**Four-axis palletizing robot with stand and side-clamp gripper**

**Who it is for**
- Drinks and food canners who still stack trays by hand. Packaging-line integrators sell, install and service it, and often fit their own tools.

**Goals and targets**
- 400 a year.
- 160 kg at the tool face, gripper included, kept level everywhere.
- Picks from a conveyor 0.9 m high, up to 2.8 m from the swivel axis.
- Fills a 1,200 x 1,000 mm pallet, 150 mm high, whose edges lie 1.4 to 2.6 m from that axis. Stacks end 2.0 m above the floor; the gripper passes 0.2 m over them.
- Swivels a full turn, ±180°, as pallets stand on all sides.
- At least 120°/s on the three large axes and 270°/s at the gripper.
- Repeats within ±1 mm.

**Gripper**
- Takes a row of two 13 kg trays, 350 to 450 mm across the grip.
- Keeps its load if air or power fails.

**Limits**
- Footprint within 1.4 m square.
- Robot, stand and gripper at most 2,500 kg together, for the customer's forklift.
- Dusty hall, spilt drinks, 5 to 40 °C: IP54.
- 400 V three-phase; air at 5 bar.
- ISO 10218-1.

**Must fit**
- Tool face to ISO 9409-1-125-6-M10.
- The controller cabinet is a separate project.

**Cost**
- Works cost up to €45,000, without the controller.

**Our means**
- Own machining, gear cutting, grinding, sheet metal, tube work, welding, assembly and paint. Regular suppliers for iron, steel and light-alloy castings, forgings, extrusions, mouldings, rubber, springs, heat treatment, plating, drives and pneumatics.

---

**Where the wrist has to go**

The gripper's toes hang 586 mm under the tool face, and the tool face lies 300 under the wrist pivot and 250 ahead of it. On the bare pallet the pivot is at 150 + 586 + 300 = 1,036 above the floor. Over a full stack it is at 2,000 + 200 + 586 + 300 = 3,086.

The shoulder sits 270 ahead of the swivel axis. The pallet's far edge therefore puts the wrist 2,600 - 270 - 250 = 2,080 in front of the shoulder. A 500 mm stand would put the shoulder at 1,380, and the top far corner would be 2,690 away. A 1,200 stand puts it at 2,080, so the wrist works from 1,044 below it to 1,006 above.

The farthest point is then 2,327 away. Arms of 1,100 and 1,200, opened to 170°, reach only 2,291. Arms of 1,250 and 1,400 reach 2,640, which is 3,160 from the swivel axis to the tool.

**Level without a fifth motor**

The load hangs 250 ahead of the wrist pivot: 1,570 N x 0.25 m = 393 N m. A servo there would need a unit like the gripper axis's, about 24 kg at the end of the arm, plus one more amplifier. Two rods and an elbow plate do the work instead, by parallelograms back to the turret.

A parallelogram is weak where its rod comes into line with its arm, so the pins are set at an angle. The rear pins lie 340 out at 155°, the front ones 560 out at 38°. Over the full ranges the levers never fall below 116 and 210 mm. The rear rod carries at most 393 / 0.116 = 3.4 kN from the standing load.

**Both arm motors at the shoulder**

A motor and reducer at the elbow weigh 79 kg and would add 79 x 9.81 x 1.25 = 970 N m to the lower arm. Instead, a crank on the shoulder axis drives the upper arm's tail through a bent link. Crank and tail are 460 long and stand 5° above the upper arm's line. That centres the elbow's 20 to 170°, and the lever is the same at both ends: 460 x sin 15° = 119 mm. At peak torque the link carries 11,800 / 0.119 = 99 kN. A spherical roller bearing on a stub of the lower arm takes this, close beside the link.

**Springs against gravity**

With the lower arm level, the load asks 1,570 x 1.25 = 1.96 kN m, and the links an estimated 3.5 more. That exceeds the drive's 4.7 kN m rating. A larger drive would also be heavier on every swivel. Two nested springs in a pivoting barrel pull 36 kN at a lever of 99 mm there, which gives 3.5 kN m, so about 2 kN m remains. Upright, their line passes through the shoulder axis and they hardly turn the arm. A counterweight on the crank does the same for the upper arm.

**Torque and speed, axis by axis**

- **Swivel:** the motor gives 35 N m through 148:1; the reducer limits it to 3,900 N m rated, with 9,700 at peak. Full reach has an estimated 3,300 kg m², so 140°/s takes at least 2.44 x 3,300 / 9,700 = 0.8 s.
- **Lower arm and crank:** 35 x 159 x 0.85 = 4,730 N m, under reducers of 4,900. The crank needs 1,570 x 1.4 = 2.2 kN m for the load.
- **Gripper axis:** 8.3 x 75 x 0.8 = 500 N m, 1,200 at peak. A 160 kg layer of 1.2 x 1.0 m has 33 kg m², so it reaches 305°/s in 0.15 s at best.

The two arm axes share one motor and one reducer type, which serves the price and the integrators' spares.

**A full turn, with a stop and a harness**

A fixed block loses its own width from the turn. Here a dog on the turret tips a lever on the base to the side it travels. The lever covers that side's switch at 180.7° and meets its buffer at 182°.

Cables outside the turret would sweep the cell, so they rise through a hollow reducer. The bundle is 51 across in a 58 bore. Each line has at least 0.53 m to twist in: 180 / 0.53 = 340° per metre, of the 360 it allows. At the gripper a rotary joint passes air and signals, so nothing twists there.

**Iron below, aluminium beyond the elbow**

Base, turret, lower arm, crank and link are iron castings, as they carry the drives' forces and stand near the axis. The upper arm, its elbow casing, plate, rods and wrist body are A356-T6. In iron they would add about 210 kg and need more counterweight, which uses up the 2,500 kg.

The upper arm is a box with 10 mm walls. Load and wrist bend it at its root with about 2.3 kN m, or some 8 MPa; stiffness and pouring set the wall. It is bolted to the casing by ten M10, which makes two castings out of one almost 2 m long.

At 400 a year castings beat weldments for these hollow shapes. Those that won't draw from a pattern are poured in printed sand. T6 treatment and grinding of the gear flanks are sent out. The counterweight is cast steel, as our foundry pours iron only 60 thick.

The stand is simple enough to weld from 150 x 6 tube and plate. Arm drives and springs can tip it with about 27 kN m, while its loaded weight holds at most 2,370 x 9.81 x 0.62 = 14.4 kN m. It needs its twelve M20 floor anchors.

**Pivots that keep no play**

The pivots of links and rods run on pairs of tapered roller bearings. Shims preload those in forks, and lock nuts the overhung ones. All are greased and sealed.

**Holding a row of trays**

A 50 mm cylinder pulls one paddle towards the other on two ball guides: 1,649 mm² x 0.5 MPa = 820 N. Its 200 stroke opens the pads from 310 to 510. Friction alone would depend on wet cardboard, so two toes lift the tray edge with 690 N. They must overcome 410 N of pad friction and half the row, 128 N. The other edge still hangs on friction, and needs a coefficient of 128 / 820 = 0.16 at rest. Swivelling at full speed and reach pulls the row outward with 26 x 2.44² x 3.16 = 489 N, which raises that to 0.34 if it acts along the pads. With the moving paddle outward, the jaw's own 20 kg or so add about 400 N, and together they exceed the cylinder's 820. At full speed that paddle must therefore not face outward. With a row held, the controller's safety board must keep the swivel to 70°/s and 1.5 rad/s², half of what it can do, whenever that paddle faces outward, and in every position until hard stops with wet trays have passed their test. Row and jaw then pull with 222 N outward and 46 x 1.5 x 3.16 = 218 N sideways, together 311 N, and the fixed pad needs at most 128 / (820 - 311) = 0.25 from the swivel alone. The other three axes pull on row and jaw too as they start and stop. That must be worked out before release, and the safety board must limit them to suit. Bistable valves and a non-return valve hold the grip when a supply fails.

**Building and servicing it**

Gears and swivel reducer go into the turret from below, the base follows, and the unit is bolted to the stand. The harness is fed in from its panel. Lower arm and crank are hoisted in together, and reducers and motors follow from outside. Then come elbow, upper arm, link, counterweight, wrist, rods, balancer and the swivel motor with its pinion, and the gripper last. The backup battery sits on its own hatch, and comes out with it on a slack lead. It is changed with the controller on, so that the encoders keep their count. The cabinet therefore needs a lockable isolator for just the drives and the brakes' supply, so that nobody does this under a live arm.

**Check against the brief**

- **Payload, level:** met by calculation. The lower arm's drive holds most at a lean of 60°: 5.46 x sin 60°, less 2.3 from the springs, is 2.4 kN m of its 4.7.
- **Pick reach:** met, 3.14 m at conveyor height.
- **Pallet and stack:** met. The farthest wrist point is 2,327 of 2,640 away, and the lower arm leans to 86° of its 90.
- **Full turn:** met, ±180°.
- **Speeds:** met without a row, 140 and 305°/s. The motors then run at up to 3,820 of 4,000 rpm and give rated torque only to 1,500, so top speed lasts only for mid-move. With a row held, the swivel misses its 120°/s wherever it is kept to 70. To mend that, the clamp needs a larger cylinder, and the toes more force against its pad friction. The other axes' speeds with a row held are not shown until their limits are worked out.
- **±1 mm, and IP54 over the temperature range:** to be tested.
- **Row width:** met, 310 to 510 mm. **Row weight:** met by calculation on dry trays while only the swivel moves, and keeps to 70°/s and 1.5 rad/s²; not shown while the other axes move; to be tested above that, and on wet ones. **Loss of air or power:** to be tested.
- **Footprint:** met, 1.24 m over the feet. **Mass:** an estimated 2,260 of 2,500 kg, too close to call met until the first robot is weighed.
- **Supplies:** met, with 400 V motors and grip forces worked out at 5 bar. **Tool face:** met but for its pin hole, which is reamed to 9.98 mm for a pressed pin, where the standard has 10 H7. Before release it must be reamed to that, and a pin whose free end slides in it pressed into our tool adapter instead.
- **ISO 10218-1:** the swivel stop falls short. Its buffer takes 0.2 kJ, or 20°/s at full reach, so the controller's safety board must limit speed near the ends. The two arm axes end on the same buffers, which are too small for their full speed as well, and need such a limit too. The whole robot is still to be assessed.
- **Cost:** not costed; parts and hours must be priced against the €45,000 before release. Four servos instead of five, and shared arm drives, serve it.

Three more weak spots stay open. The harness twist has little margin, and must pass a life test. The balancer's near support gives an estimated 0.5 mm at full pull, to be tested; if its bearings suffer, the web under it must be thicker. Near the lower end of the upper arm's range the gripper can reach the stand, so each cell needs its own limits, set before it first runs.

The model doesn't have these changes yet: it lacks the stronger clamp and toes, the drives' lockable isolator, the safety board's limits, each cell's own limits and the tool adapter's new pin, and its pin hole is still 9.98 mm.

design.py (build123d, millimetres) builds the pieces and their assembly, and ends with product, the parts list, where each made piece names the folder of its shop programs. Its other words: bodies: what moves as one, the first standing still; joins: how the copies of a body hold; joints: a tree, each at 0 in the pose drawn; stops: copies that meet at the end of a range; loops: pins that close a linkage; couples: gears, screws, belts and cables; followers: pushed along until they touch; springs: their two ends; cables: drawn only; order: each copy with the way it comes from, and how far; show: about six seconds of the product at work; stands: false if it is held, hung or bolted down; mounted: what a wall, door or bench holds; pushed: stays until it is moved on; yearly: how many are made in a year; spec: the ratings, loads, sizes and flows of such a product; drives: what moves each axis; tools: tool points with their payload; unit: two parts of one bought reducer or screw; tolerances: datums, sizes and fits that matter, by piece. Part 1 of 6:

FILE: design.py
"""Four-axis palletizing robot, 160 kg, on its stand, with a side-clamp gripper."""
import math
from collections import defaultdict, namedtuple
from functools import cache

from build123d import *


X, Y, Z = Vector(1, 0, 0), Vector(0, 1, 0), Vector(0, 0, 1)
ORIGIN = Vector(0, 0, 0)
PITCH = {3: 0.5, 4: 0.7, 5: 0.8, 6: 1, 8: 1.25, 10: 1.5, 12: 1.75, 16: 2, 20: 2.5}
CLEARANCE = {3: 3.4, 4: 4.5, 5: 5.5, 6: 6.6, 8: 9, 10: 11, 12: 13.5, 16: 17.5, 20: 22}
COUNTERBORE = {4: 8, 5: 10, 6: 11, 8: 15, 10: 18, 12: 20, 16: 26}
LEAD_IN = 1  # chamfer at the mouth of each seat
DRAFT, BLEND, SPOT_FACE = 1.5, 6, 2
PRESS, SHRINK, SLIP = 0.06, 0.09, -0.05  # on the diameter; ground shafts in fine-bored holes
BEARING_FIT, CUP_FIT, SLIDE_FIT = 0.012, 0.03, 0.01  # bearing rings: pressed (k6, M7), pressed into aluminium (N7), sliding to be set (g6, H6)
CORD, GROOVE_WIDTH, GROOVE_DEPTH = 2.5, 3.5, 1.9  # O-rings are squeezed by 24 %
SHIM = 0.5  # picked at assembly to preload the tapered bearings of a fork
BUFFER = (50, 20)  # across, high

Eye = namedtuple("Eye", "u v r")  # a circle that an outline wraps round
Drilling = namedtuple("Drilling", "at out d depth tap tap_depth sink sink_depth ream", defaults=(0, 0, 0, 0, False))
Bolts = namedtuple("Bolts", "spots out size length grip")  # spots lie on the tapped face; grip is what they clamp
Seat = namedtuple("Seat", "at out face bores core mouth", defaults=((), 0, 0))  # faced diameter, (d, depth) steps, cored hole, step with the lead-in
Flat = namedtuple("Flat", "at out width height")  # a milled pad
Turned = namedtuple("Turned", "start outside inside", defaults=((),))  # (diameter, z where it ends) steps along z
Gear = namedtuple("Gear", "module teeth z0 z1")
Pair = namedtuple("Pair", "bearing seal room spacer shoulder")  # tapered bearings back to back; room is for their nut, shoulder the bore that clears their rollers


def polar(radius, angle):
    """A place in the arm's plane, so many degrees above level."""
    return Vector(radius * math.cos(math.radians(angle)), 0, radius * math.sin(math.radians(angle)))


def facing(at, out, turn=0):
    """The place of a piece whose z points along out."""
    across = Y if abs(out.X) > 0.9 else X
    return Plane(at, x_dir=across - out * across.dot(out), z_dir=out).location * Rot(0, 0, turn)


def spaced(count, first=0):
    return [first + 360 * k / count for k in range(count)]


def round_about(at, out, circle, angles):
    return [(facing(at, out, a) * Pos(circle / 2, 0, 0)).position for a in angles]


def corners_of(at, out, width, height):
    return [(facing(at, out) * Pos(u * width / 2, v * height / 2, 0)).position for u in (-1, 1) for v in (-1, 1)]


def oblong(u0, u1, v0, v1, radius=0):
    return [(u0, v0, radius), (u1, v0, radius), (u1, v1, radius), (u0, v1, radius)]


def centred(width, height, radius=0, u=0, v=0):
    return oblong(u - width / 2, u + width / 2, v - height / 2, v + height / 2, radius)


def threaded(spots, out, size, depth, through=False, fine=0):
    pitch = fine or PITCH[size]
    tap_depth = depth + (3 if through else 2) * pitch
    return [Drilling(p, out, round(size - pitch + 0.01, 1), tap_depth + 2 * pitch, size, tap_depth) for p in spots]


def tapped(bolts, through=0):
    """The tapped holes of a set of bolts: blind, or through a wall that thick."""
    return threaded(bolts.spots, bolts.out, bolts.size, through or bolts.length - bolts.grip, bool(through))


def cleared(spots, out, size, depth, sunk=0):
    return [Drilling(p, out, CLEARANCE[size], depth + 1, sink=COUNTERBORE[size] if sunk else 0, sink_depth=sunk) for p in spots]


def drilled(spots, out, d, depth, ream=False):
    return [Drilling(Vector(p), out, d, depth, ream=ream) for p in spots]


def zero_hole(at, out, depth=10):
    """One of two holes across a joint, which a gauge enters only with the axis at zero"""
    return drilled([at], out, 6, depth, ream=True)


def buffer_holes(seats):
    return [hole for at, out in seats for hole in threaded([at], out, 10, 14)]


def sealed_seat(at, out, face, d, depth, core):
    """The bore for a spigot, with a rebate for an O-ring at its mouth."""
    return Seat(at, out, face, [(d + 2 * GROOVE_WIDTH, GROOVE_DEPTH), (d, depth)], core, 1)


# ---------------------------------------------------------------- axes and pose
STAND_HEIGHT = 1200
BASE_TURN, LEAN, RAISE, TOOL_TURN = 78, 30, -45, -18  # base to turret, lower arm from upright, upper arm from level, flange
LEAN_LIMITS, RAISE_LIMITS, OVERRUN = (-45, 90), (-120, 15.5), 2  # axes 2 and 3 meet their buffers so far past each limit
SHOULDER = Vector(270, 0, 880)
LOWER_LENGTH, UPPER_LENGTH = 1250, 1400
ELBOW, WRIST = Z * LOWER_LENGTH, X * UPPER_LENGTH
TAIL = polar(460, 175)  # pins of the bent link, from shoulder and elbow
REAR_PIN = polar(340, 155)  # pins of the rear rod, from shoulder and elbow
FRONT_PIN = polar(560, 38)  # pins of the front rod, from elbow and wrist
TOOL = Vector(250, 0, -300)
TOOLING_D = 8.5  # holes that screw a casting to its fixture


def leaned(corners, angle):
    """Corners (x, z, radius) on a link that leans so far forward from the shoulder, as they lie in the turret."""
    points = [SHOULDER + Vector(x, 0, z).rotate(Axis.Y, angle) for x, z, *_ in corners]
    return [(p.X, p.Z, *corner[2:]) for p, corner in zip(points, corners)]


# ---------------------------------------------------------------- bearings and seals: bore, outside, width
FORK_BEARING, FORK_SEAL, TRUNNION_SEAL = (40, 68, 19), (50, 68, 8), (60, 68, 4)
ROD_BEARING, ROD_SEAL = (30, 55, 17), (35, 47, 7)
ELBOW_BEARING, ELBOW_SEAL, PLATE_SEAL = (65, 100, 27), (80, 100, 10), (75, 90, 8)
CRANK_BEARING, IDLER_BEARING = (65, 100, 35), (25, 52, 15)
SWIVEL_GEAR_BEARING, SWIVEL_SLEEVE_SEAL = (80, 100, 10), (70, 90, 10)
WRIST_GEAR_BEARING, WRIST_SLEEVE_SEAL = (50, 65, 7), (40, 55, 7)
ROD_NUT, PLATE_NUT = (30, 45, 9), (65, 85, 14)
FORK_ABUTMENT, ROD_ABUTMENT, ELBOW_ABUTMENT, CAGE_ROOM = 61, 49, 90, 4.5  # what bears on a cup is bored so wide, and so deep, to clear the cage
FORK_SHIM, ELBOW_SHIM, TRUNNION_SHIM = (FORK_ABUTMENT, 68, SHIM), (ELBOW_ABUTMENT, 100, SHIM), (40, 50, SHIM)
EYE_BEARING, EYE_RING = (35, 72, 28), (35, 45, 2.5)
HUB_WASHER, DECK_WASHER, ARM_WASHER, NECK_WASHER = (16.9, 24, 2.3), (17, 30, 4), (10.5, 20, 2), (13, 24, 2.5)
CUP_SHARE = 0.8  # of a tapered bearing's width
ROD_PAIR, PLATE_PAIR = Pair(ROD_BEARING, ROD_SEAL, 12, 12, 51), Pair(ELBOW_BEARING, PLATE_SEAL, 16, 14, 95)


def cups_of(pair):
    """The depths at which the stack of cup, spacer and cup begins and ends."""
    width = pair.bearing[2]
    return pair.room + (1 - CUP_SHARE) * width, pair.room + (1 + CUP_SHARE) * width + pair.spacer


def pair_bores(pair, length):
    end = cups_of(pair)[1]
    return [(pair.bearing[1] - CUP_FIT, end), (pair.shoulder, end + 5), (pair.seal[1], length + 1)]


# ---------------------------------------------------------------- caps: z = 0 is the face that seats
Cap = namedtuple("Cap", "shape thickness circle count size length")
FORK_SPIGOT, ELBOW_SPIGOT = 5, 10
CUP_GAP = 0.3  # the cap of a pair only keeps the pressed cups from creeping; the nut sets the bearings
RIM_NIPPLE = X.rotate(Axis.Z, 195)  # the way that the elbow's two grease nipples point
LINK_CAP = Cap(Turned(SHIM - FORK_SPIGOT, [(68 + 2 * SLIP, 0), (108, 10)], [(FORK_ABUTMENT, 0), (0, 10)]), 10, 88, 4, 6, 16)
PIVOT_CAP = Cap(Turned(SHIM - FORK_SPIGOT, [(68 + 2 * SLIP, 0), (106, 10), (64, 15)], [(FORK_ABUTMENT, 0), (0, 15)]), 10, 88, 4, 6, 16)
ROD_CAP = Cap(Turned(CUP_GAP - cups_of(ROD_PAIR)[0], [(55 + 2 * SLIP, 0), (89, 10)], [(ROD_PAIR.shoulder, -11), (47, 0), (0, 10)]), 10, 73, 4, 6, 16)
ELBOW_CAP = Cap(Turned(SHIM - ELBOW_SPIGOT, [(100 + 2 * SLIP, 0), (172, 14), (118, 20)], [(ELBOW_ABUTMENT, 12), (0, 20)]), 14, 146, 4, 8, 20)
PLATE_CAP = Cap(Turned(CUP_GAP - cups_of(PLATE_PAIR)[0], [(100 + 2 * SLIP, 0), (158, 12)], [(PLATE_PAIR.shoulder, -16), (89, 3), (0, 12)]), 12, 132, 4, 8, 20)
PLATE_JOURNAL = Cap(Turned(SHIM - ELBOW_SPIGOT, [(100 + 2 * SLIP, 0), (172, 17), (75, 34), (65 - SLIDE_FIT, 99), (62, 103), (65, 117)],
                           [(ELBOW_ABUTMENT, -4), (0, 117)]), 17, 140, 6, 10, 25)


def cap_bolts(cap, seat):
    spots = round_about(seat.at, seat.out, cap.circle, spaced(cap.count, 45))
    return Bolts(spots, seat.out, cap.size, cap.length, cap.thickness - cap.size - 0.5)


def cap_holes(cap, greased=False):
    spots, top = round_about(Z * cap.thickness, Z, cap.circle, spaced(cap.count, 45)), cap.shape.outside[-1][1]
    nipple = threaded([Z * top], Z, 8, top - cap.shape.inside[-2][1], True) if greased else []
    return cleared(spots, Z, cap.size, cap.thickness, cap.size + 0.5) + nipple


def rim_way(cap):
    """The grease way from a nipple in the rim."""
    return Drilling(RIM_NIPPLE * cap.shape.outside[1][0] / 2 + Z * cap.thickness / 2, RIM_NIPPLE, 6.8, 50, 8, 12)


JOURNAL_WAYS = [rim_way(PLATE_JOURNAL), *drilled([RIM_NIPPLE * 38 + Z * PLATE_JOURNAL.shape.inside[0][1]], -Z, 6, 13)]
FORK_DEPTH, ELBOW_DEPTH = FORK_SPIGOT + FORK_BEARING[2] + 0.5 + FORK_SEAL[2], ELBOW_SPIGOT + ELBOW_BEARING[2] + 3 + ELBOW_SEAL[2]


def ear_seat(at, out, ear):
    """The cup slides in it, and a lip at its floor stops the seal."""
    return Seat(at, out, 108, [(FORK_BEARING[1] + SLIDE_FIT, FORK_DEPTH), (62, ear + 1)], 56)


ROD_BOSS, ROD_GAP, ROD_EYE = 68, 4, 40


def rod_seat(at, rod_y, out):
    """The boss that carries one end of a levelling rod; its cap faces out."""
    return Seat(at + Y * rod_y + out * (ROD_EYE / 2 + ROD_GAP + ROD_BOSS), out, 96, pair_bores(ROD_PAIR, ROD_BOSS), 41)


# ---------------------------------------------------------------- motors and reducers
Motor = namedtuple("Motor", "square spigot pilot circle bolt flange length brake cap_d cap shaft_d shaft screw bearing plug")
ARM_MOTOR = Motor(180, 114.3, 3.2, 200, 12, 18, 185, 55, 112, 55, 35, 79, 12, (40, 80, 18), 40)
SWIVEL_MOTOR = ARM_MOTOR._replace(length=290)
MOTOR_RECESS = (ARM_MOTOR.spigot, ARM_MOTOR.pilot + GROOVE_DEPTH)  # its O-ring lies under the spigot
SHAFT_BOLT = Bolts([Z * -ARM_MOTOR.shaft], -Z, ARM_MOTOR.screw, 60, 39)  # one screw holds the gear on each of the three main motors
WRIST_MOTOR = Motor(130, 110, 6, 145, 8, 12, 100, 38, 84, 44, 22, 58, 6, (25, 52, 15), 24)

# z = 0 is the carrier's face; flange and case are (from, to)
Reducer = namedtuple("Reducer", "d spigot flange case carrier_d length bores bearing circle count bolt hub_circle hub_angles")
ARM_REDUCER = Reducer(325, 284, (55, 85), (8, 93), 236, 100, [(52, 100)], (236, 268, 20), 304, 16, 12, 190,
                      [post + a for post in spaced(3) for a in (-30, -10, 10, 30)])
SWIVEL_REDUCER = Reducer(440, 370, (41, 87), (13, 112), 300, 117, [(78, 20), (72, 50), (92, 52), (100, 62), (112, 117)], (300, 346, 24),
                         412, 16, 12, 240, [post + a for post in spaced(3) for a in (-28, 0, 28)])
WRIST_REDUCER = Reducer(210, 172, (8, 70), (8, 78), 136, 80, [(46, 12), (42, 35), (60, 37), (65, 44), (72, 80)], (136, 162, 14),
                        192, 16, 8, 108, [post + a for post in spaced(3, 60) for a in (-12, 12)])
SWIVEL_OUTPUT_SEAL, ARM_OUTPUT_SEAL, WRIST_OUTPUT_SEAL = ((*r.bearing[:2], 10) for r in (SWIVEL_REDUCER, ARM_REDUCER, WRIST_REDUCER))
GEAR_POCKETS, GEAR_POCKET = spaced(3, 60), (120, 76, 24)  # an arm reducer's spur gears lie open in its carrier's face: circle, across, deep
REGISTER, HUB_REGISTER = 5, 7  # depth of the recess that centres a carrier
HUB_RECESS = [(ARM_REDUCER.carrier_d, HUB_REGISTER)]  # an O-ring in its corner seals outside the screws
HUB_COUNTERBORE = 17
HUB_GRIP = ARM_REDUCER.length - HUB_COUNTERBORE + HUB_WASHER[2]


def motor_bolts(motor, seat, length):
    return Bolts(round_about(seat.at, seat.out, motor.circle, spaced(4, 45)), seat.out, motor.bolt, length, motor.flange)


def case_spots(reducer, at, out):
    return round_about(at, out, reducer.circle, spaced(reducer.count, 180 / reducer.count))


def hub_spots(reducer, at, out):
    return round_about(at, out, reducer.hub_circle, reducer.hub_angles)


# ---------------------------------------------------------------- stand: z = 0 is the floor
STAND_TOP, TOP_THICKNESS, TUBE, TUBE_WALL, TUBE_CORNER, LEG_AT = 1000, 23, 150, 6, 12, 415
FOOT, FOOT_THICKNESS, FOOT_AT, LOW_RAIL = 300, 20, 470, 125
LEG_LENGTH, RAIL_LENGTH = STAND_HEIGHT - TOP_THICKNESS - FOOT_THICKNESS, 2 * LEG_AT - TUBE
HAND_HOLE = 400  # reaches the harness under the base
ANCHORS = [(105, 105), (105, -105), (-105, 105)]
GUSSET, GUSSET_THICKNESS = [(0, 0), (110, 0), (110, 25), (25, 200), (0, 200)], 12
VENT = drilled([Y * TUBE / 2], Y, 6, TUBE_WALL + 2)  # lets the air out in welding

# ---------------------------------------------------------------- base: z = 0 is its underside
BASE_HALF, BASE_PLATE, BASE_D, BASE_TOP, DECK = 360, 36, 490, 180, 150
BOX_FACE, BOX_FRONT, BOX_HALF, BOX_TOP, TUNNEL_TOP = -520, -400, 125, 296, 145
BASE_FOOT = [(120, 120), (287, 120), (BASE_HALF, 235, 30), (BASE_HALF, BASE_HALF, 30), (235, BASE_HALF, 30), (120, 287)]
QUARTERS = [(1, 1), (-1, 1), (-1, -1), (1, -1)]
FOOT_BOLTS = Bolts([Vector(i * a, j * b, 0) for i, j in QUARTERS for a, b in ((320, 270), (270, 320))], Z, 20, 65, BASE_PLATE + 3)
LUG_ROOT, LUG_TONGUE, LUG_PARTING, LUG_AT, LUG_SCREWS = 52, 28, 38, (225, 248), (-44, 28)
LUG_PLACES = [Pos(i * LUG_AT[0], j * LUG_AT[1], BASE_PLATE) * Rot(0, 0, 90 * j) for i, j in QUARTERS]
LUG_BOLTS = Bolts([(p * Pos(x, 0, 0)).position for p in LUG_PLACES for x in LUG_SCREWS], Z, 16, 80, LUG_ROOT - SPOT_FACE)
LUG_SEAT_D = 32  # spot-faced under each head
LUG_HOLES = [Drilling(Vector(x, 0, LUG_ROOT), Z, CLEARANCE[16], LUG_ROOT + 1, sink=LUG_SEAT_D, sink_depth=SPOT_FACE) for x in LUG_SCREWS]
BASE_DOWELS, BASE_DOWEL, DOWEL = [Vector(x, 300, 0) for x in (-220, 220)], (20, 50), (10, 24)
DOWEL_FIT = 0.03  # the stand is reamed so much under its dowels, and what slips onto a pair of dowels so much over
DOWEL_SEAT = 9.98  # reamed where a small dowel or a diamond pin is pressed in
DIAMOND_LAND, DIAMOND_WAIST = 1.5, 8  # a diamond pin only clocks what a round dowel locates: its lands stand across the line between the two
DECK_UNDER = 110
SWIVEL_FACE = DECK - REGISTER
SWIVEL_HUB_BOLTS = Bolts(hub_spots(SWIVEL_REDUCER, Z * SWIVEL_FACE, -Z), -Z, 16, 65, SWIVEL_FACE - DECK_UNDER - SPOT_FACE + DECK_WASHER[2])
# Grease goes in at the turret's floor, down through the reducer, and out at the base's side
DRAIN_WAY, DRAIN_D = X.rotate(Axis.Z, 60), 10
DRAIN_SEAT = Seat(DRAIN_WAY * 130 + Z * SWIVEL_FACE, Z, 0, [(17, GROOVE_DEPTH)])
DRAIN_PLUG = Drilling(DRAIN_WAY * (BASE_D / 2 + 1) + Z * 128, DRAIN_WAY, 14.5, 121, 16, 16)
PANEL_FOAM, PANEL_GASKET = 3, 2  # as cut, and as squeezed
BOX_AT, PANEL_SIZE, PANEL_THICKNESS = Vector(BOX_FACE, 0, 150), (240, 280), 4
PANEL_SCREWS = [(u, v) for u in (-108, 108) for v in (-125, 0, 125)]
PANEL_BOLTS = Bolts([BOX_AT + Vector(0, u, v) for u, v in PANEL_SCREWS], -X, 6, 16, PANEL_THICKNESS + PANEL_GASKET)
# The turret's dog tips a lever on the box to the side that it travels, so both ends of the full turn are told apart:
# the lever covers that side's switch at 180.7 degrees and meets its buffer at 182, and a spring under it draws it back to the middle.
# With the buffer crushed flat it still stands 21 into the dog's path. The buffer takes 0.2 kJ, which is 20 degrees a second at full reach:
# the controller's safety board watches that axis 1 is no faster at its limits
LEVER_AT, LEVER_LENGTH, LEVER_HALF, LEVER_THICKNESS, LEVER_BORE, LEVER_SWING = Vector(-490, 0, 311), 109, 15, 25, 24, 35
LEVER_BOSS, LEVER_STRIKE = LEVER_AT.Z - BOX_TOP, 60
BLOCK_FACE = LEVER_HALF + BUFFER[1]  # of the two stop blocks, from the lever's middle; they lean back by their draft
LEVER_BUFFERS = [(LEVER_AT + Vector(LEVER_STRIKE, side * BLOCK_FACE, LEVER_THICKNESS / 2).rotate(Axis.Z, side * LEVER_SWING),
                  (Y * -side).rotate(Axis.X, -side * DRAFT).rotate(Axis.Z, side * LEVER_SWING)) for side in (-1, 1)]
SWITCHES, SWITCH_LENGTH = round_about(LEVER_AT - Z * LEVER_BOSS, Z, 120, (-43, 43)), 36
SPRING_POSTS, SPRING_POST, POST_NECK = (31, 78), (4, 24), (2.8, 3.5)  # in the lever and in the box, from the pivot; across, long; across, from the free end
LEVER_SPRING = (8, 1, 40)  # across, wire, free length inside its eyes; it pulls 15 N in the middle and 24 N at a buffer
SPRING_EYE = (LEVER_SPRING[0] - POST_NECK[0]) / 2 - LEVER_SPRING[1]  # the middle of an eye, from the post in whose neck it pulls
# The thin lines lie in a ring round the three thick ones: each line's diameter, radius and angle, with axis 1 in the middle of its range
RING = {"lower arm power": (17, 10, 90), "swivel power": (17, 10, 210), "crank power": (17, 10, 330),
        "crank encoder": (7, 21.5, 0), "lower arm encoder": (7, 21.5, 45), "wrist power": (10, 20.5, 126), "wrist encoder": (7, 21.5, 150),
        "air": (10, 20.5, 174), "valves": (8, 21, 240), "fan": (5, 21.5, 262), "swivel encoder": (7, 21.5, 285)}
BUNDLE_D, CLAMP_POST = 22, 80  # over the four lines that go up the arm, and how far they run behind its covers
TUNNEL, TRANSIT = oblong(-96, 96, 26, 104, 12), (-254, -228)  # a rubber transit shuts the box off from the swivel bore
CLEAT_AT, CLEAT = Vector(-160, 0, 65), (104, 86, 30)  # grips each line ahead of its twist: width, height, length
CLEAT_BOLTS = Bolts([Vector(CLEAT_AT.X, y, DECK_UNDER) for y in (-43, 43)], -Z, 6, 100, CLEAT[1])
BASE_SEATS = [Seat(Z * DECK, Z, 0, [(SWIVEL_REDUCER.carrier_d, REGISTER)], 180), Seat(LEVER_AT, Z, 42)]
BASE_FLATS = [Flat(Vector(i * 240, j * 240, 0), -Z, 240, 240) for i, j in QUARTERS] + [Flat(BOX_AT, -X, 2 * BOX_HALF + 14, BOX_TOP)]
BASE_TOOLING = drilled(round_about(Z * BASE_PLATE, Z, 620, (-14, 14, 80, 100, 260, 280)), Z, TOOLING_D, BASE_PLATE)
DECK_HOLES = ([Drilling(p, -Z, CLEARANCE[16], DECK - DECK_UNDER, sink=DECK_WASHER[1] + 2, sink_depth=SPOT_FACE) for p in hub_spots(SWIVEL_REDUCER, Z * DECK_UNDER, -Z)]
              + [Drilling(DRAIN_SEAT.at, Z, DRAIN_D, 17, 0, 0, *DRAIN_SEAT.bores[0])])
BASE_HOLES = (cleared([p + Z * BASE_PLATE for p in FOOT_BOLTS.spots], Z, 20, BASE_PLATE) + tapped(LUG_BOLTS, BASE_PLATE) + tapped(PANEL_BOLTS)
              + drilled([p + Z * BASE_PLATE for p in BASE_DOWELS], Z, BASE_DOWEL[0] + DOWEL_FIT, BASE_PLATE + 2, ream=True) + tapped(CLEAT_BOLTS)
              + drilled([LEVER_AT], Z, 20, 38, ream=True) + threaded(SWITCHES, Z, 8, 20, True, 1) + buffer_holes(LEVER_BUFFERS)
              + threaded([Vector(x, y, BASE_PLATE) for x, y in ((0, 320), (0, -320), (-340, 240))], Z, 8, 14)
              + drilled([LEVER_AT + (SPRING_POSTS[1], 0, -LEVER_BOSS)], Z, SPRING_POST[0], 14) + [DRAIN_PLUG] + zero_hole((BASE_D / 2, 0, 165), X))

# ---------------------------------------------------------------- turret: z = 0 is the base's underside
TURRET_FOOT = SWIVEL_FACE + SWIVEL_REDUCER.flange[1]
RIM_D, RIM, DRUM_R, FLOOR, WAIST, SADDLE = 720, (277, 312), 294, 376, 445, 690
CHEEK_R, CHEEK_OUT, CHEEK_IN, CHEEK_RECESS = 195, (-300, 330), (-207, 237), 65
ARC_R, ARC_HOLES_R, ARC_Y = 240, 220, -258
# Axis 2: a nose on the lower arm runs round the arc, and its two buffers meet a lug at each end.
STOP_NOSE, STOP_RADIUS, STOP_Y, LUG_Y = (4, 76), 270, -216, -190
NOSE_BUFFERS = [(Vector(x, STOP_Y, STOP_RADIUS), out) for x, out in zip(STOP_NOSE, (-X, X))]
NOSE_ZERO = Vector(14, STOP_Y - BUFFER[0] / 2, 268)
# Axis 3: a finger on the crank meets a buffer on a bracket, and the counterweight's seat one on a post
FINGER, FINGER_Y, FINGER_STRIKE, CRANK_HEEL = (103, 122), (-176, -136), 212, Vector(-520, -117, -240)
FINGER_ZERO = polar(ARC_HOLES_R, sum(FINGER) / 2)
BRACKET_LEAN, POST_LEAN = 90 - FINGER[0] - RAISE_LIMITS[0] + OVERRUN, -RAISE_LIMITS[1] - OVERRUN
CRANK_BUFFERS = [(SHOULDER + (strike - out * BUFFER[1]).rotate(Axis.Y, lean), out.rotate(Axis.Y, lean))
                 for strike, out, lean in ((Vector(0, sum(FINGER_Y) / 2, FINGER_STRIKE), -X, BRACKET_LEAN), (CRANK_HEEL, Z, POST_LEAN))]
BALANCER_Y, TRUNNION, CRADLE_HALF, CRADLE_EAR = 132, Vector(-315, 0, 870), 160, 30
# A web under the crank's sweep props the cradle's near ear against the floor, and keeps the two trunnions in line; it lies behind the fan shroud
EAR_WEB_Y, EAR_WEB_TOP = (-34, -10), TRUNNION.Z - 60
EAR_WEB = [(-280, FLOOR - 8), (-62, FLOOR - 8), (-62, 440, 20), (-256, 740, 60), (-256, EAR_WEB_TOP, 12), (-360, EAR_WEB_TOP, 12), (-360, 654), (-280, 654)]
REAR_ROD_Y, FRONT_ROD_Y = 365, 160
SWIVEL_GEAR, IDLER, SWIVEL_PINION = Gear(3, 88, 310, 342), Gear(3, 40, 309, 343), Gear(3, 22, 308, 344)
SWIVEL_RATIO, ARM_RATIO, WRIST_RATIO = 37, 159, 47
GEAR_ROOF, MOTOR_PAD, GEAR_LINE = 352, 455, 259  # GEAR_LINE: bearing of the swivel motor from straight ahead


def centres(a, b):
    return a.module * (a.teeth + b.teeth) / 2


IDLER_AT = (X * centres(SWIVEL_GEAR, IDLER)).rotate(Axis.Z, GEAR_LINE)
SWIVEL_MOTOR_AT = IDLER_AT + (X * centres(IDLER, SWIVEL_PINION)).rotate(Axis.Z, GEAR_LINE)
PAD_HALF = 96
CHEEK_SEATS = [Seat(SHOULDER + Y * y - out * CHEEK_RECESS, out, 0, [(ARM_REDUCER.spigot, 29)], 278) for y, out in zip(CHEEK_OUT, (-Y, Y))]
RECESS_SEATS = [Seat(s.at + s.out * 6, s.out, 0, [(332, 6)], 278) for s in CHEEK_SEATS]
SWIVEL_SEAT = sealed_seat(Z * TURRET_FOOT, -Z, 484, SWIVEL_REDUCER.spigot, 20, 364)
SWIVEL_GEAR_SEAT = Seat(Z * GEAR_ROOF, -Z, 0, [(SWIVEL_GEAR_BEARING[1] - BEARING_FIT, 10), (SWIVEL_SLEEVE_SEAL[1], FLOOR - GEAR_ROOF + 1)], 84)
SWIVEL_MOTOR_SEAT = Seat(SWIVEL_MOTOR_AT + Z * MOTOR_PAD, Z, 0, [MOTOR_RECESS], 90)
IDLER_SEAT = Seat(IDLER_AT + Z * MOTOR_PAD, Z, 0, [(40, 69), (36, MOTOR_PAD - GEAR_ROOF + 1)], 30)
IDLER_FOOT = Drilling(IDLER_SEAT.at, Z, 25, MOTOR_PAD - 282, sink=35, sink_depth=MOTOR_PAD - IDLER.z0, ream=True)  # faces the boss that the idler stands on
TRUNNION_SEATS = [Seat(TRUNNION + Y * BALANCER_Y + out * (CRADLE_HALF + CRADLE_EAR), out, 108, [(68, CRADLE_EAR + 1)], 62) for out in (-Y, Y)]
TURRET_ROD_SEAT = rod_seat(SHOULDER + REAR_PIN, REAR_ROD_Y, Y)
TURRET_SEATS = [*RECESS_SEATS, *CHEEK_SEATS, SWIVEL_SEAT, SWIVEL_GEAR_SEAT, SWIVEL_MOTOR_SEAT, IDLER_SEAT, *TRUNNION_SEATS, TURRET_ROD_SEAT]
SWIVEL_MOTOR_FLAT = Flat(SWIVEL_MOTOR_SEAT.at, Z, SWIVEL_MOTOR.square + 10, SWIVEL_MOTOR.square + 10)  # faced past the flange all round
CHEEK_BOLTS = [Bolts(case_spots(ARM_REDUCER, s.at, s.out), s.out, 12, 70, 50) for s in CHEEK_SEATS]
SWIVEL_CASE_BOLTS = Bolts(case_spots(SWIVEL_REDUCER, SWIVEL_SEAT.at, -Z), -Z, 12, 55, 33)
SWIVEL_MOTOR_BOLTS = motor_bolts(SWIVEL_MOTOR, SWIVEL_MOTOR_SEAT, 40)
SHROUD_AT = SWIVEL_MOTOR_AT + Vector(0, -PAD_HALF - 14, MOTOR_PAD - 25)
SHROUD_THICKNESS, SHROUD_SPACER = 2, (6.6, 14, 23)
SHROUD_BOLTS = Bolts([SHROUD_AT + X * x for x in (-40, 40)], -Y, 6, 12, SHROUD_THICKNESS)
STAY_BOLTS = Bolts([SHROUD_AT + Vector(x, SHROUD_SPACER[2], 260) for x in (-42, 42)], -Y, 6, 35, SHROUD_SPACER[2] + SHROUD_THICKNESS)
DOG_AT, DOG_THICKNESS = Vector(338, 0, RIM[1]), 25
DOG_BOLTS = Bolts([DOG_AT + Y * y for y in (-25, 25)], Z, 16, 80, DOG_THICKNESS)
DOG_DOWELS, DOG_DOWEL = [DOG_AT + (-10, y, 0) for y in (-58, 58)], (16, 50)  # they take the blow, and the screws only hold the dog down
DOG_DOWEL_HOLES = drilled([(p.X, p.Y, RIM[0]) for p in DOG_DOWELS], -Z, DOG_DOWEL[0] - DOWEL_FIT, 37, ream=True)
DOG_POSITION = 0.03  # both dowels must bear, so their holes keep this zone in the turret and in the dog
SADDLE_PADS = [Vector(374, y, SADDLE + 30) for y in (-70, 70)]  # they meet the lower arm 2 degrees past its range
EYE_BOLT_AT = Vector(-406, -62, 690)
# A cleat on a post over the swivel bore ends the harness's twist, and one inside each cheek's window holds the lines ahead of their plugs
TURRET_CLEAT, TURRET_CLEAT_AT, GUIDE_THICKNESS = (104, 68, 30), Vector(0, 38, 695), 6
TURRET_CLEAT_BOLTS = Bolts([TURRET_CLEAT_AT + X * x for x in (-40, 40)], -Y, 6, 65, TURRET_CLEAT[1] - 11)
TWIST_END, GUIDE_HEIGHT = TURRET_CLEAT_AT.Z - TURRET_CLEAT[2] / 2, TURRET_CLEAT_AT.Z + TURRET_CLEAT[2] / 2 - FLOOR
GUIDE_BOLTS = Bolts(corners_of(Vector(0, 90, FLOOR), Z, 76, 40), Z, 6, 16, GUIDE_THICKNESS)
CHEEK_WALL, CHEEK_POCKET, WINDOW_CLEAT, WINDOW_CLEAT_LENGTH = 24, 20, oblong(92, 186, 556, 640, 6), 24
WINDOW_SCREWS = [Vector(108, 0, z) for z in (570, 626)]
WINDOW_BOLTS = [Bolts([p + Y * y - out * (CHEEK_POCKET + CHEEK_WALL) for p in WINDOW_SCREWS], out, 6, 40, CHEEK_WALL) for y, out in zip(CHEEK_OUT, (-Y, Y))]
WINDOW_WAYS = {"swivel power": (142, 590), "crank power": (168, 605), "swivel encoder": (134, 612), "crank encoder": (154, 628), "fan": (134, 568)}
WINDOW_WAYS |= {f"lower arm {kind}": WINDOW_WAYS[f"crank {kind}"] for kind in ("power", "encoder")}
TURRET_PLUGS = round_about(Z * FLOOR, Z, 330, (120, 150))
RIM_CIRCLE, RIM_ANGLES = 676, [a for a in range(45, 345, 15) if abs(a - GEAR_LINE) > 15]  # places for further dogs, which narrow the range
RIM_PAD, RIM_PAD_ANGLE, RIM_PAD_TOP = oblong(DRUM_R - 14, 350, -48, 48, 8), 30, RIM[1] + 18
ARC_HOLES = drilled([SHOULDER + polar(ARC_HOLES_R, a) + Y * ARC_Y for a in range(-15, 150, 15)], -Y, 16, CHEEK_IN[0] - ARC_Y + 2)
REAR_LUG_EYE = Vector(63, -275, 996)
TURRET_TOOLING = drilled(round_about(Z * RIM[1], Z, 696, [79]), Z, TOOLING_D, 37)
TURRET_HOLES = ([h for b in CHEEK_BOLTS for h in tapped(b, 28)] + tapped(SWIVEL_CASE_BOLTS) + tapped(SWIVEL_MOTOR_BOLTS)
                + [h for s in TRUNNION_SEATS for h in tapped(cap_bolts(PIVOT_CAP, s))] + tapped(cap_bolts(ROD_CAP, TURRET_ROD_SEAT))
                + tapped(SHROUD_BOLTS) + cleared(DOG_BOLTS.spots, Z, 16, 35) + tapped(GUIDE_BOLTS) + threaded(SADDLE_PADS, Z, 8, 12)
                + [h for b in WINDOW_BOLTS for h in cleared([p + b.out * b.grip for p in b.spots], b.out, b.size, b.grip)]
                + threaded([EYE_BOLT_AT], Z, 16, 27) + threaded(TURRET_PLUGS, Z, 10, FLOOR - GEAR_ROOF, True)
                + threaded(round_about(Z * RIM[1], Z, RIM_CIRCLE, RIM_ANGLES), Z, 12, 35, True) + ARC_HOLES
                + threaded(round_about(Z * RIM_PAD_TOP, Z, RIM_CIRCLE - 16, [RIM_PAD_ANGLE + 5]), Z, 12, 20)
                + drilled([REAR_LUG_EYE], -Y, 20, LUG_Y - REAR_LUG_EYE.Y + 2) + threaded([Vector(-148, 333, 852)], Z, 16, 26, True) + buffer_holes(CRANK_BUFFERS)
                + zero_hole((BASE_D / 2, 0, 255), X) + zero_hole(SHOULDER + (NOSE_ZERO.X, ARC_Y + 1, NOSE_ZERO.Z), -Y, 14)
                + zero_hole(SHOULDER + FINGER_ZERO + Y * ARC_Y, -Y, ARC_HOLES[0].depth))

# ---------------------------------------------------------------- lower arm: origin on the shoulder axis, z along it
LOWER_ROWS = [(40, -120, 140, -122, 182), (130, -88, 140, -122, 180), (220, -50, 140, -122, 165), (310, -33, 140, -121, 145),
              (380, -31, 140, -120, 133), (440, -18, 140, -120, 126), (490, -18, 140, -120, 122), (550, -30, 140, -120, 120),
              (730, -30, 140, -120, 120), (795, -15, 140, -120, 120), (860, -30, 140, -124, 124), (1010, -30, 138, -142, 142),
              (1090, -40, 122, -146, 146), (1160, -50, 104, -146, 146), (1250, -70, 82, -146, 146)]  # z, x from, to, y from, to
LOWER_ROOM = [(120, -70, 124, -72, 70), (230, -34, 124, -100, 130), (330, -17, 125, -105, 124), (380, -15, 125, -105, 118), (440, -4, 126, -105, 110),
              (490, -4, 126, -105, 108), (550, -13, 126, -105, 106), (730, -13, 126, -105, 105), (760, -6, 125, -105, 105), (795, 0, 116, -105, 105),
              (860, -14, 98, -109, 109), (1010, -16, 50, -122, 122), (1090, -22, 26, -122, 122)]  # follows the waves of the back, for an even wall
HUB_R, HUB_FACE, ELBOW_R, ELBOW_HALF, FORK_HALF, SCOOP_HALF, FORK_FLOOR = 148, 217, 88, 150, 95, 103, 1110
FLOOR_WINDOW = centred(44, 70, 20, 2)  # for the harness; short and round-ended, as the fork's floor closes the shank against twist
# The balancer's eye runs on a spherical roller bearing, 85 kN static against a pull of 36. A screw through the stepped pin clamps
# its inner ring to the far lug, and its outer ring floats in the eye
BALANCER_PIN, NEAR_LUG, LUG_RADIUS = polar(100, 181), (83, 114.5), 44
LUG_SHELF, SHELF_Y = [(-88, 100), (132, 100), (132, 195), (-52, 195)], (54, 140)  # ties the near lug to three walls of the foot
LUG_BLEND, FOOT_BLEND = 10, 18  # round the near lug's root, and in the corners of the open foot
EYE_FACES = [BALANCER_Y + side * EYE_BEARING[2] / 2 for side in (-1, 1)]
PIN_BORES, PIN_WINDOW = [(50, EYE_FACES[1] + EYE_RING[2]), (EYE_BEARING[0], 179)], 58  # bored in line, through a window in the foot's other wall
LOWER_HUB_SEAT = Seat(Y * HUB_FACE, Y, 258, HUB_RECESS, 130)
CRANK_STUB_SEAT = Seat(Y * -128, -Y, 94, [(70, 57)], 64)
ELBOW_SEATS = [Seat(ELBOW + out * ELBOW_HALF, out, 172, [(ELBOW_BEARING[1] + SLIDE_FIT, ELBOW_DEPTH), (94, ELBOW_HALF - FORK_HALF + 1)], 88) for out in (-Y, Y)]
LOWER_SEATS = [LOWER_HUB_SEAT, CRANK_STUB_SEAT, *ELBOW_SEATS]
LOWER_HUB_BOLTS = Bolts(hub_spots(ARM_REDUCER, Y * (HUB_FACE - HUB_REGISTER), Y), Y, 16, 110, HUB_GRIP)
ARM_COVER_AT, ARM_COVER, COVER_THICKNESS = Vector(-33, 0, 640), (140, 170), 3
GASKET_SHEET, GASKET = 1.5, 1.2  # as cut, and as squeezed
ARM_COVER_BOLTS = Bolts(corners_of(ARM_COVER_AT, -X, ARM_COVER[0] - 26, ARM_COVER[1] - 26), -X, 6, 16, COVER_THICKNESS + GASKET)
ARM_PADS = [Vector(-40, -85, 975), Vector(-52, -85, 250)]
PIN_BOLT = Bolts([BALANCER_PIN + Y * PIN_BORES[1][1]], -Y, 10, 100, 84)
PIN_PLUG = BALANCER_PIN + Y * (HUB_FACE - HUB_REGISTER)  # its thread is tapped from the reducer's side, and plugged there
HUB_FLOOR = 190
# Axes 2 and 3: grease goes in at the motor plate, through the reducer and its input mesh, and out at the rim of the link's hub
OUTLET_WAY = polar(1, GEAR_POCKETS[0])
LOWER_OUTLET = Drilling(OUTLET_WAY * 131 + Y * 200, OUTLET_WAY, 8.5, 72, 10, 15)
HUB_PLUGS = [Vector(39, HUB_FLOOR, -39), Vector(-21, HUB_FLOOR, -51)]  # two fixture holes open into the grease, and are plugged
LOWER_TOOLING = [h for x, y, z in [*(p + Y * 4 for p in HUB_PLUGS), (-8, 148, 1148)]
                 for h in drilled([(x, y, z)], Y, TOOLING_D, 48) + drilled([(x, -148, z)], -Y, TOOLING_D, 80)]
LOWER_HOLES = (tapped(LOWER_HUB_BOLTS) + tapped(cap_bolts(ELBOW_CAP, ELBOW_SEATS[0])) + tapped(cap_bolts(PLATE_JOURNAL, ELBOW_SEATS[1]))
               + tapped(ARM_COVER_BOLTS) + threaded(ARM_PADS, -X, 8, 12) + threaded([PIN_PLUG], Y, PIN_BOLT.size, PIN_PLUG.Y - PIN_BORES[1][1], True)
               + [LOWER_OUTLET] + threaded(HUB_PLUGS, Y, 10, 12) + buffer_holes(NOSE_BUFFERS) + zero_hole(NOSE_ZERO, -Y))

# ---------------------------------------------------------------- crank and counterweight: origin on the shoulder axis
LINK_Y, LINK_THICKNESS, LINK_GAP, EAR = -101, 50, 4, 36
SLOT = (LINK_Y - LINK_THICKNESS / 2 - LINK_GAP, LINK_Y + LINK_THICKNESS / 2 + LINK_GAP)
LINK_FORK_SEATS = [ear_seat(TAIL + Y * y + out * EAR, out, EAR) for y, out in zip(SLOT, (-Y, Y))]
CRANK_HUB_SEAT = Seat(Y * -187, -Y, 258, HUB_RECESS, 86)
CRANK_BEARING_SEAT = Seat(Y * -131, Y, 124, [(CRANK_BEARING[1] + 0.03, 41)], 86)  # G7: the outer ring floats, as each reducer locates its own link
CRANK_SEATS = [CRANK_HUB_SEAT, CRANK_BEARING_SEAT, *LINK_FORK_SEATS]
CRANK_HUB_BOLTS = Bolts(hub_spots(ARM_REDUCER, CRANK_HUB_SEAT.at + Y * HUB_REGISTER, -Y), -Y, 16, 110, HUB_GRIP)
# A throat fills the neck between hub and fork, and flares into the fork's bridge; it lies behind the turret's arc
THROAT = [(-264, -132), (-126, -110), (-112, 93), (-213, -23, 66), (-264, 28)]
THROAT_FLARE = [(-280, -160), (-90, -160), (-90, -137), (-208, -131, 34), (-246, -76), (-280, -76)]
WEIGHT_AT = Vector(-497, -140, -170)
CRANK_FLATS, WEIGHT_FLATS = [Flat(WEIGHT_AT, -Y, 116, 116)], [Flat(WEIGHT_AT, Y, 106, 106)]
WEIGHT_BOLTS = Bolts(corners_of(WEIGHT_AT, Y, 72, 72), Y, 16, 50, 27)
WEIGHT_DOWELS = [WEIGHT_AT + X * x for x in (-36, 36)]
CRANK_TOOLING = drilled([(-190, -180, -70), (-340, -180, -125)], -Y, TOOLING_D, 60) + drilled([(-340, -38, -125)], Y, TOOLING_D, 84)
CRANK_OUTLET = Drilling(OUTLET_WAY * HUB_R - Y * 156, OUTLET_WAY, 8.5, 74, 10, 15)
CRANK_WAY = drilled([OUTLET_WAY * 80 + CRANK_HUB_SEAT.at + Y * HUB_REGISTER], -Y, 8.5, 26)
CRANK_HOLES = (tapped(CRANK_HUB_BOLTS) + CRANK_WAY + [h for s in LINK_FORK_SEATS for h in tapped(cap_bolts(LINK_CAP, s))]
               + drilled(WEIGHT_DOWELS, -Y, DOWEL_SEAT, 13, ream=True) + cleared(WEIGHT_BOLTS.spots, -Y, 16, WEIGHT_BOLTS.grip) + zero_hole(FINGER_ZERO + Y * FINGER_Y[0], -Y))
CRANK_SEATS += [Seat(p + Y * 44, Y, 0, [(COUNTERBORE[16] + 2, 17)]) for p in WEIGHT_BOLTS.spots]
WEIGHT_HOLES = tapped(WEIGHT_BOLTS) + drilled(WEIGHT_DOWELS, Y, DOWEL[0] + DOWEL_FIT, 13, ream=True)
WEIGHT_EDGE = 32
WEIGHT_CORES = [Vector(-708, -252, -55), Vector(-698, -368, -55)]  # ends of two holes cored from below

# ---------------------------------------------------------------- bent link and rods: origin on the first pin
LINK_OUTLINE = [Eye(0, 0, 54), (-38, 150, 150), (-58, 228, 80), (-114, 310, 150), (-118, 862, 80), (-62, 930, 50), (-60, 1030, 90),
                (-14, 1095, 150), Eye(0, LOWER_LENGTH, 54), (-266, 975, 260), (-266, 280, 260)]
LINK_EYE, LINK_BORE = (-125, 954, 50), 51
LINK_SEATS = [Seat(Vector(0, LINK_THICKNESS / 2 + 1, z), Y, 76, [(LINK_BORE, LINK_THICKNESS + 3)]) for z in (0, LOWER_LENGTH)]
LINK_SEATS += [Seat(s.at - Y * (LINK_THICKNESS + 2), -Y, s.face) for s in LINK_SEATS]
LINK_TOOLING = drilled([(-40, 25, z) for z in (26, LOWER_LENGTH - 26)], Y, TOOLING_D, 52)
ROD_BAR, ROD_EYE_D, ROD_EYE_FLAT, ROD_FLARE = (62, 34), 80, 30, 140


def rod_seats(length):
    return [Seat(X * x + out * ROD_EYE / 2, out, ROD_EYE_D - 7, [(35, ROD_EYE + 1)]) for x, out in ((0, -Y), (length, Y))]


def rod_pin_bolts(seat):
    inward = 0 if seat.at.X == 0 else 180
    return Bolts(round_about(seat.at, seat.out, 53, (inward - 25, inward + 25)), seat.out, 6, 20, 6)


def rod_holes(length):
    return [h for s in rod_seats(length) for h in tapped(rod_pin_bolts(s))]


# ---------------------------------------------------------------- elbow casing and upper arm: origin on the elbow axis, x along them
CASING_ROWS = [(-462, -163, -39, -8, 92), (-400, -163, -39, 2, 130), (-318, -162, -36, 16, 168), (-216, -128, 30, 20, 196),
               (-130, -92, 82, 8, 202), (-60, -88, 88, -6, 202), (140, -88, 88, -6, 202), (280, -88, 88, -4, 200)]  # x, y from, to, z from, to
CASING_ROOM = [(-362, -151, -52, 56, 134), (-312, -148, -48, 32, 156), (-216, -113, 14, 33, 183), (-130, -79, 68, 20, 190), (-60, -76, 76, 8, 190),
               (190, -76, 76, 8, 189), (256, -75, 75, 14, 172)]
UPPER_ROWS = [(305, -84, 84, 8, 174), (450, -79, 79, 14, 165), (600, -74, 74, 4, 147), (765, -70, 70, -10, 127), (825, -69, 69, -33, 120),
              (960, -66, 66, -38, 104), (1110, -63, 63, -48, 88), (1230, -66, 66, -56, 75), (1330, -69, 69, -58, 65), (1400, -69, 69, -56, 56)]
UPPER_WALL, SPLIT, ARM_FLANGE, CASING_HALF, WRIST_HALF = 10, 290, 24, 91, 72
ARM_FLANGE_SIZE, ARM_FLANGE_AT = (174, 222), Vector(SPLIT, 0, 91)
CASING_BORES, WRIST_BORES = (82, 81), (52, 51)  # stepped, so that a shaft passes the first freely and enters both together
CASING_SEATS = [Seat(out * CASING_HALF, out, 152, [(d, 62)], 74) for out, d in zip((-Y, Y), CASING_BORES)]
CASING_FLATS, UPPER_FLATS = [Flat(ARM_FLANGE_AT, X, *ARM_FLANGE_SIZE)], [Flat(ARM_FLANGE_AT, -X, *ARM_FLANGE_SIZE)]
ARM_LAND, ARM_BOLT_ROWS = ARM_FLANGE - 1.5, (-7, 189)  # the flange's back is milled under each row of washers

ARM_LANDS = [Flat(Vector(SPLIT + ARM_LAND, 0, z + side * 2), X, ARM_FLANGE_SIZE[0] + 2, 26) for z, side in zip(ARM_BOLT_ROWS, (-1, 1))]
ARM_BOLTS = Bolts([Vector(SPLIT, y, z) for y in (-60, -30, 0, 30, 60) for z in ARM_BOLT_ROWS], X, 10, 45, ARM_LAND + ARM_WASHER[2])
CASING_BOSS = Vector(234, -48, -16)
ARM_DOWELS = [ARM_FLANGE_AT + Y * y for y in (-75, 75)]
SIDE_COVER_AT, SIDE_COVER = Vector(168, -90, 101), (140, 136)
SIDE_COVER_BOLTS = Bolts(corners_of(SIDE_COVER_AT, -Y, SIDE_COVER[0] - 26, SIDE_COVER[1] - 26), -Y, 6, 16, COVER_THICKNESS + GASKET)
CASING_HOLES = (tapped(ARM_BOLTS) + drilled(ARM_DOWELS, X, DOWEL_SEAT, 13, ream=True) + tapped(SIDE_COVER_BOLTS, 16) + threaded([CASING_BOSS], -Z, 10, 10)
                + [h for s in LINK_FORK_SEATS for h in tapped(cap_bolts(LINK_CAP, s))])
UPPER_SEATS = [Seat(WRIST + out * WRIST_HALF, out, 76, [(d, 39)], 44) for out, d in zip((-Y, Y), WRIST_BORES)]
UPPER_TOOLING = [h for at, y in ((WRIST + Z * 46, WRIST_HALF), (WRIST - Z * 46, WRIST_HALF), (Vector(SPLIT + 10, 0, 130), 87))
                 for out in (Y, -Y) for h in drilled([at + out * y], out, TOOLING_D, 40)]
UPPER_HOLES = cleared(ARM_BOLTS.spots, -X, 10, ARM_FLANGE) + drilled(ARM_DOWELS, -X, DOWEL[0] + DOWEL_FIT, 13, ream=True)

# ---------------------------------------------------------------- elbow plate: origin on the elbow axis
PLATE_ROWS = [(-312, 278, 336, 100, 188), (-240, 256, 326, 66, 184), (-150, 208, 286, 26, 204), (-60, 188, 254, -30, 230),
              (50, 187, 248, -58, 264), (220, 187, 248, 112, 316), (380, 187, 248, 258, 364), (445, 187, 248, 310, 386)]
PLATE_HUB = (170, 268)
PLATE_HUB_SEAT = Seat(Y * PLATE_HUB[1], Y, 164, pair_bores(PLATE_PAIR, PLATE_HUB[1] - PLATE_HUB[0]), 84)
PLATE_REAR_SEAT, PLATE_FRONT_SEAT = rod_seat(REAR_PIN, REAR_ROD_Y, -Y), rod_seat(FRONT_PIN, FRONT_ROD_Y, Y)
PLATE_SEATS = [PLATE_HUB_SEAT, PLATE_REAR_SEAT, PLATE_FRONT_SEAT]
PLATE_BACKS = [Seat(Y * PLATE_HUB[0], -Y, 164, (), 76), Seat(PLATE_REAR_SEAT.at + Y * ROD_BOSS, Y, 96, (), 36)]
PLATE_FLOOR, PLATE_BOSS, PLATE_BOSS_D = 216, Vector(-190, 276, 125), 24  # a flat boss starts the drill on the rear pocket's slope
PLATE_TOOLING = drilled([PLATE_BOSS, (60, PLATE_FLOOR, 190), (345, PLATE_FLOOR, 305)], Y, TOOLING_D, 54)
PLATE_HOLES = tapped(cap_bolts(PLATE_CAP, PLATE_HUB_SEAT)) + tapped(cap_bolts(ROD_CAP, PLATE_REAR_SEAT)) + tapped(cap_bolts(ROD_CAP, PLATE_FRONT_SEAT))

# ---------------------------------------------------------------- wrist: origin on its pivot
WRIST_GEAR, WRIST_PINION = Gear(2, 80, -139, -121), Gear(2, 50, -140, -120)
TOOL_AXIS, FLANGE_THICKNESS = X * TOOL.X, 25
WRIST_FACE = TOOL.Z + FLANGE_THICKNESS - REGISTER
WRIST_FOOT, WRIST_ROOF, WRIST_DECK = WRIST_FACE + WRIST_REDUCER.flange[1], -116, -100
WRIST_EARS = (-125, 137)
WRIST_FORK_SEATS = [ear_seat(Y * y, out, abs(y) - WRIST_HALF - 4) for y, out in zip(WRIST_EARS, (-Y, Y))]
HORN_SEAT = rod_seat(FRONT_PIN, FRONT_ROD_Y, -Y)
WRIST_MOTOR_SEAT = sealed_seat(TOOL_AXIS + Vector(0, -centres(WRIST_GEAR, WRIST_PINION), -80), Z, 0, WRIST_MOTOR.spigot, 11, 104)
WRIST_REDUCER_SEAT = sealed_seat(TOOL_AXIS + Z * WRIST_FOOT, -Z, 212, WRIST_REDUCER.spigot, 12, 166)
WRIST_GEAR_SEAT = Seat(TOOL_AXIS + Z * WRIST_ROOF, -Z, 0, [(WRIST_GEAR_BEARING[1] - BEARING_FIT, 7), (WRIST_SLEEVE_SEAL[1], WRIST_DECK - WRIST_ROOF + 1)], 49)
WRIST_SEATS = [*WRIST_FORK_SEATS, HORN_SEAT, WRIST_MOTOR_SEAT, WRIST_REDUCER_SEAT, WRIST_GEAR_SEAT]
WRIST_FLATS = [Flat(WRIST_MOTOR_SEAT.at, Z, 134, 134)]
WRIST_CASE_BOLTS = Bolts(case_spots(WRIST_REDUCER, WRIST_REDUCER_SEAT.at, -Z), -Z, 8, 70, 53)
WRIST_MOTOR_BOLTS = motor_bolts(WRIST_MOTOR, WRIST_MOTOR_SEAT, 30)
JUNCTION_AT, JUNCTION, JUNCTION_HOLE = Vector(294, 30, 70), (146, 180, 52), (27.5, 0, 34)
JUNCTION_BOLTS = Bolts(corners_of(JUNCTION_AT, -Y, JUNCTION[0] - 36, JUNCTION[1] - 36), -Y, 6, 16, 1.5)
WRIST_PLUGS = [(WRIST_MOTOR_SEAT.at + Vector(12, -72, -22), -Y), (Vector(369, 0, -150), X)]  # grease in, and the gear room's vent
ROTARY_AT, TORQUE_ARM = TOOL_AXIS + Z * -94, Vector(55, 0, 4)  # a rotary joint on the sleeve passes air and signals to the tool
ROTARY_ENDS, DRIVE_SLOT = (-16, 72), (6, 4)  # its rotor slips into the sleeve, whose slot drives it; one screw frees it, and it lifts out with its tails
ROTARY_BOLT = Bolts([ROTARY_AT + TORQUE_ARM], Z, 6, 16, 2)
WRIST_TOOLING = drilled([(170, 134, 60), (294, 134, 130), (294, 134, 10)], Y, TOOLING_D, 32)
WRIST_HOLES = (tapped(WRIST_CASE_BOLTS) + tapped(WRIST_MOTOR_BOLTS) + tapped(JUNCTION_BOLTS) + tapped(cap_bolts(ROD_CAP, HORN_SEAT))
               + [h for s in WRIST_FORK_SEATS for h in tapped(cap_bolts(PIVOT_CAP, s))] + [h for p, out in WRIST_PLUGS for h in threaded([p], out, 10, 19, True)]
               + threaded([Vector(x, 96, z) for x in (122, 140, 158) for z in (-24, -2)], -Y, 6, 10) + tapped(ROTARY_BOLT) + zero_hole((369, 0, -186), X))

# ---------------------------------------------------------------- balancer: origin on the trunnions, z toward the eye
BARREL_D, BARREL_WALL, BARREL_JOINT, BARREL_FRONT, NOSE, CAP_END, TRUNNION_HALF = 276, 13, -52, 272, 345, -250, 156
TRUNNION_DEPTH = TRUNNION_SEAL[2] + SHIM + FORK_BEARING[2]  # the bearings sit in the barrel, on pins that are fast in the cradle's ears
TRUNNION_CUPS = [Seat(out * TRUNNION_HALF, out, 82, [(FORK_BEARING[1] - BEARING_FIT, TRUNNION_DEPTH), (FORK_ABUTMENT, TRUNNION_DEPTH + CAGE_ROOM)]) for out in (-Y, Y)]
BALANCER_SEATS = [Seat(Z * NOSE, Z, 84, [(50, NOSE - BARREL_FRONT + 1)], 44), *TRUNNION_CUPS]
NOSE_NIPPLE, WIPER = Vector(-45.5, 0, NOSE - 11), (40, 50, 5)
BARREL_FLATS, BARREL_CAP_FLATS = [Flat(Z * BARREL_JOINT, -Z, 282, 282)], [Flat(Z * BARREL_JOINT, Z, 282, 282)]
BARREL_BOLTS = Bolts(corners_of(Z * BARREL_JOINT, -Z, 222, 222), -Z, 12, 35, 16)
BARREL_RIB = [(130, BARREL_JOINT + 4), (166, BARREL_JOINT + 4), (166, BARREL_JOINT + 30, 10), (130, BARREL_JOINT + 100)]  # one behind each lug
LID_BOLTS = Bolts(round_about(Z * (CAP_END - 3), -Z, 104, spaced(3, 180)), -Z, 6, 16, 4)
BARREL_HOLES, NOSE_HOLES = tapped(BARREL_BOLTS), threaded([NOSE_NIPPLE], -X, 8, 21, True)
BARREL_CAP_HOLES = cleared(BARREL_BOLTS.spots, Z, 12, 16) + tapped(LID_BOLTS, 16)
BALANCER_LINE = SHOULDER + BALANCER_PIN.rotate(Axis.Y, LEAN) - TRUNNION
ROD_END_NECK, ROD_END_D, PULL_ROD_D, PULL_ROD_LENGTH = 100, 106, 40, 585
STUD, STUD_ENDS = (24, 2), (-38, 32)  # a rolled stud draws eye and rod together face to face: thread and pitch; its ends, from that face
ROD_END_SEATS = [Seat(Y * EYE_BEARING[2] / 2, Y, ROD_END_D - 4, [(EYE_BEARING[1] + SLIDE_FIT, EYE_BEARING[2] + 4)], 64), Seat(Y * -EYE_BEARING[2] / 2, -Y, ROD_END_D - 4, (), 64)]
ROD_END_WAY = polar(1, 135)  # the grease way passes between crown and flank, where the pull doesn't bend the ring
ROD_END_FLAT, ROD_END_NIPPLE = Flat(Z * -ROD_END_NECK, -Z, 44, 44), ROD_END_WAY * ROD_END_D / 2
ROD_END_HOLES = threaded([ROD_END_FLAT.at], -Z, STUD[0], STUD_ENDS[1], fine=STUD[1]) + [Drilling(ROD_END_NIPPLE, ROD_END_WAY, 6.8, 20, 8, 11)]
SEAT_FACE = BALANCER_LINE.length - ROD_END_NECK - PULL_ROD_LENGTH + 8
Spring = namedtuple("Spring", "outside wire coils free fitted")
SPRING_STEP = 10  # seat and front wall each centre the two springs on two steps
OUTER_SPRING = Spring(236, 30, 7, 520, BARREL_FRONT - SEAT_FACE)
INNER_SPRING = Spring(160, 22, 10, 500, OUTER_SPRING.fitted - 2 * SPRING_STEP)
SPRING_BORES = [spring.outside - 2 * spring.wire for spring in (OUTER_SPRING, INNER_SPRING)]

# ---------------------------------------------------------------- turned pieces
LINK_PIN_HALF = LINK_THICKNESS / 2 + LINK_GAP + EAR - FORK_SPIGOT
FORK_JOURNAL, ELBOW_JOURNAL = FORK_BEARING[0] + BEARING_FIT, ELBOW_BEARING[0] + BEARING_FIT


def fork_pin(z0, z1, half, seats):
    """Pressed in until its collar meets the eye, which is 2 x half wide."""
    return Turned(z0, [(FORK_JOURNAL, z0 + FORK_BEARING[2]), (FORK_SEAL[0], -half - 3), (58, -half), *[(d + PRESS, z) for d, z in seats],
                       (FORK_SEAL[0], z1 - FORK_BEARING[2]), (FORK_JOURNAL, z1)])


LINK_PIN = fork_pin(-LINK_PIN_HALF, LINK_PIN_HALF, LINK_THICKNESS / 2 + 1, [(LINK_BORE, LINK_THICKNESS / 2 + 1)])
WRIST_SHAFT = fork_pin(WRIST_EARS[0] + FORK_SPIGOT, WRIST_EARS[1] - FORK_SPIGOT, WRIST_HALF, zip(WRIST_BORES, (-34, WRIST_HALF)))
TRUNNION_SHOULDER = TRUNNION_HALF - TRUNNION_SEAL[2] - CRADLE_HALF - CRADLE_EAR
TRUNNION_PIN = Turned(TRUNNION_SHOULDER - FORK_BEARING[2], [(FORK_BEARING[0] - SLIDE_FIT, TRUNNION_SHOULDER), (TRUNNION_SEAL[0], -CRADLE_EAR), (68 + PRESS, 0),
                                                           *PIVOT_CAP.shape.outside[1:]])
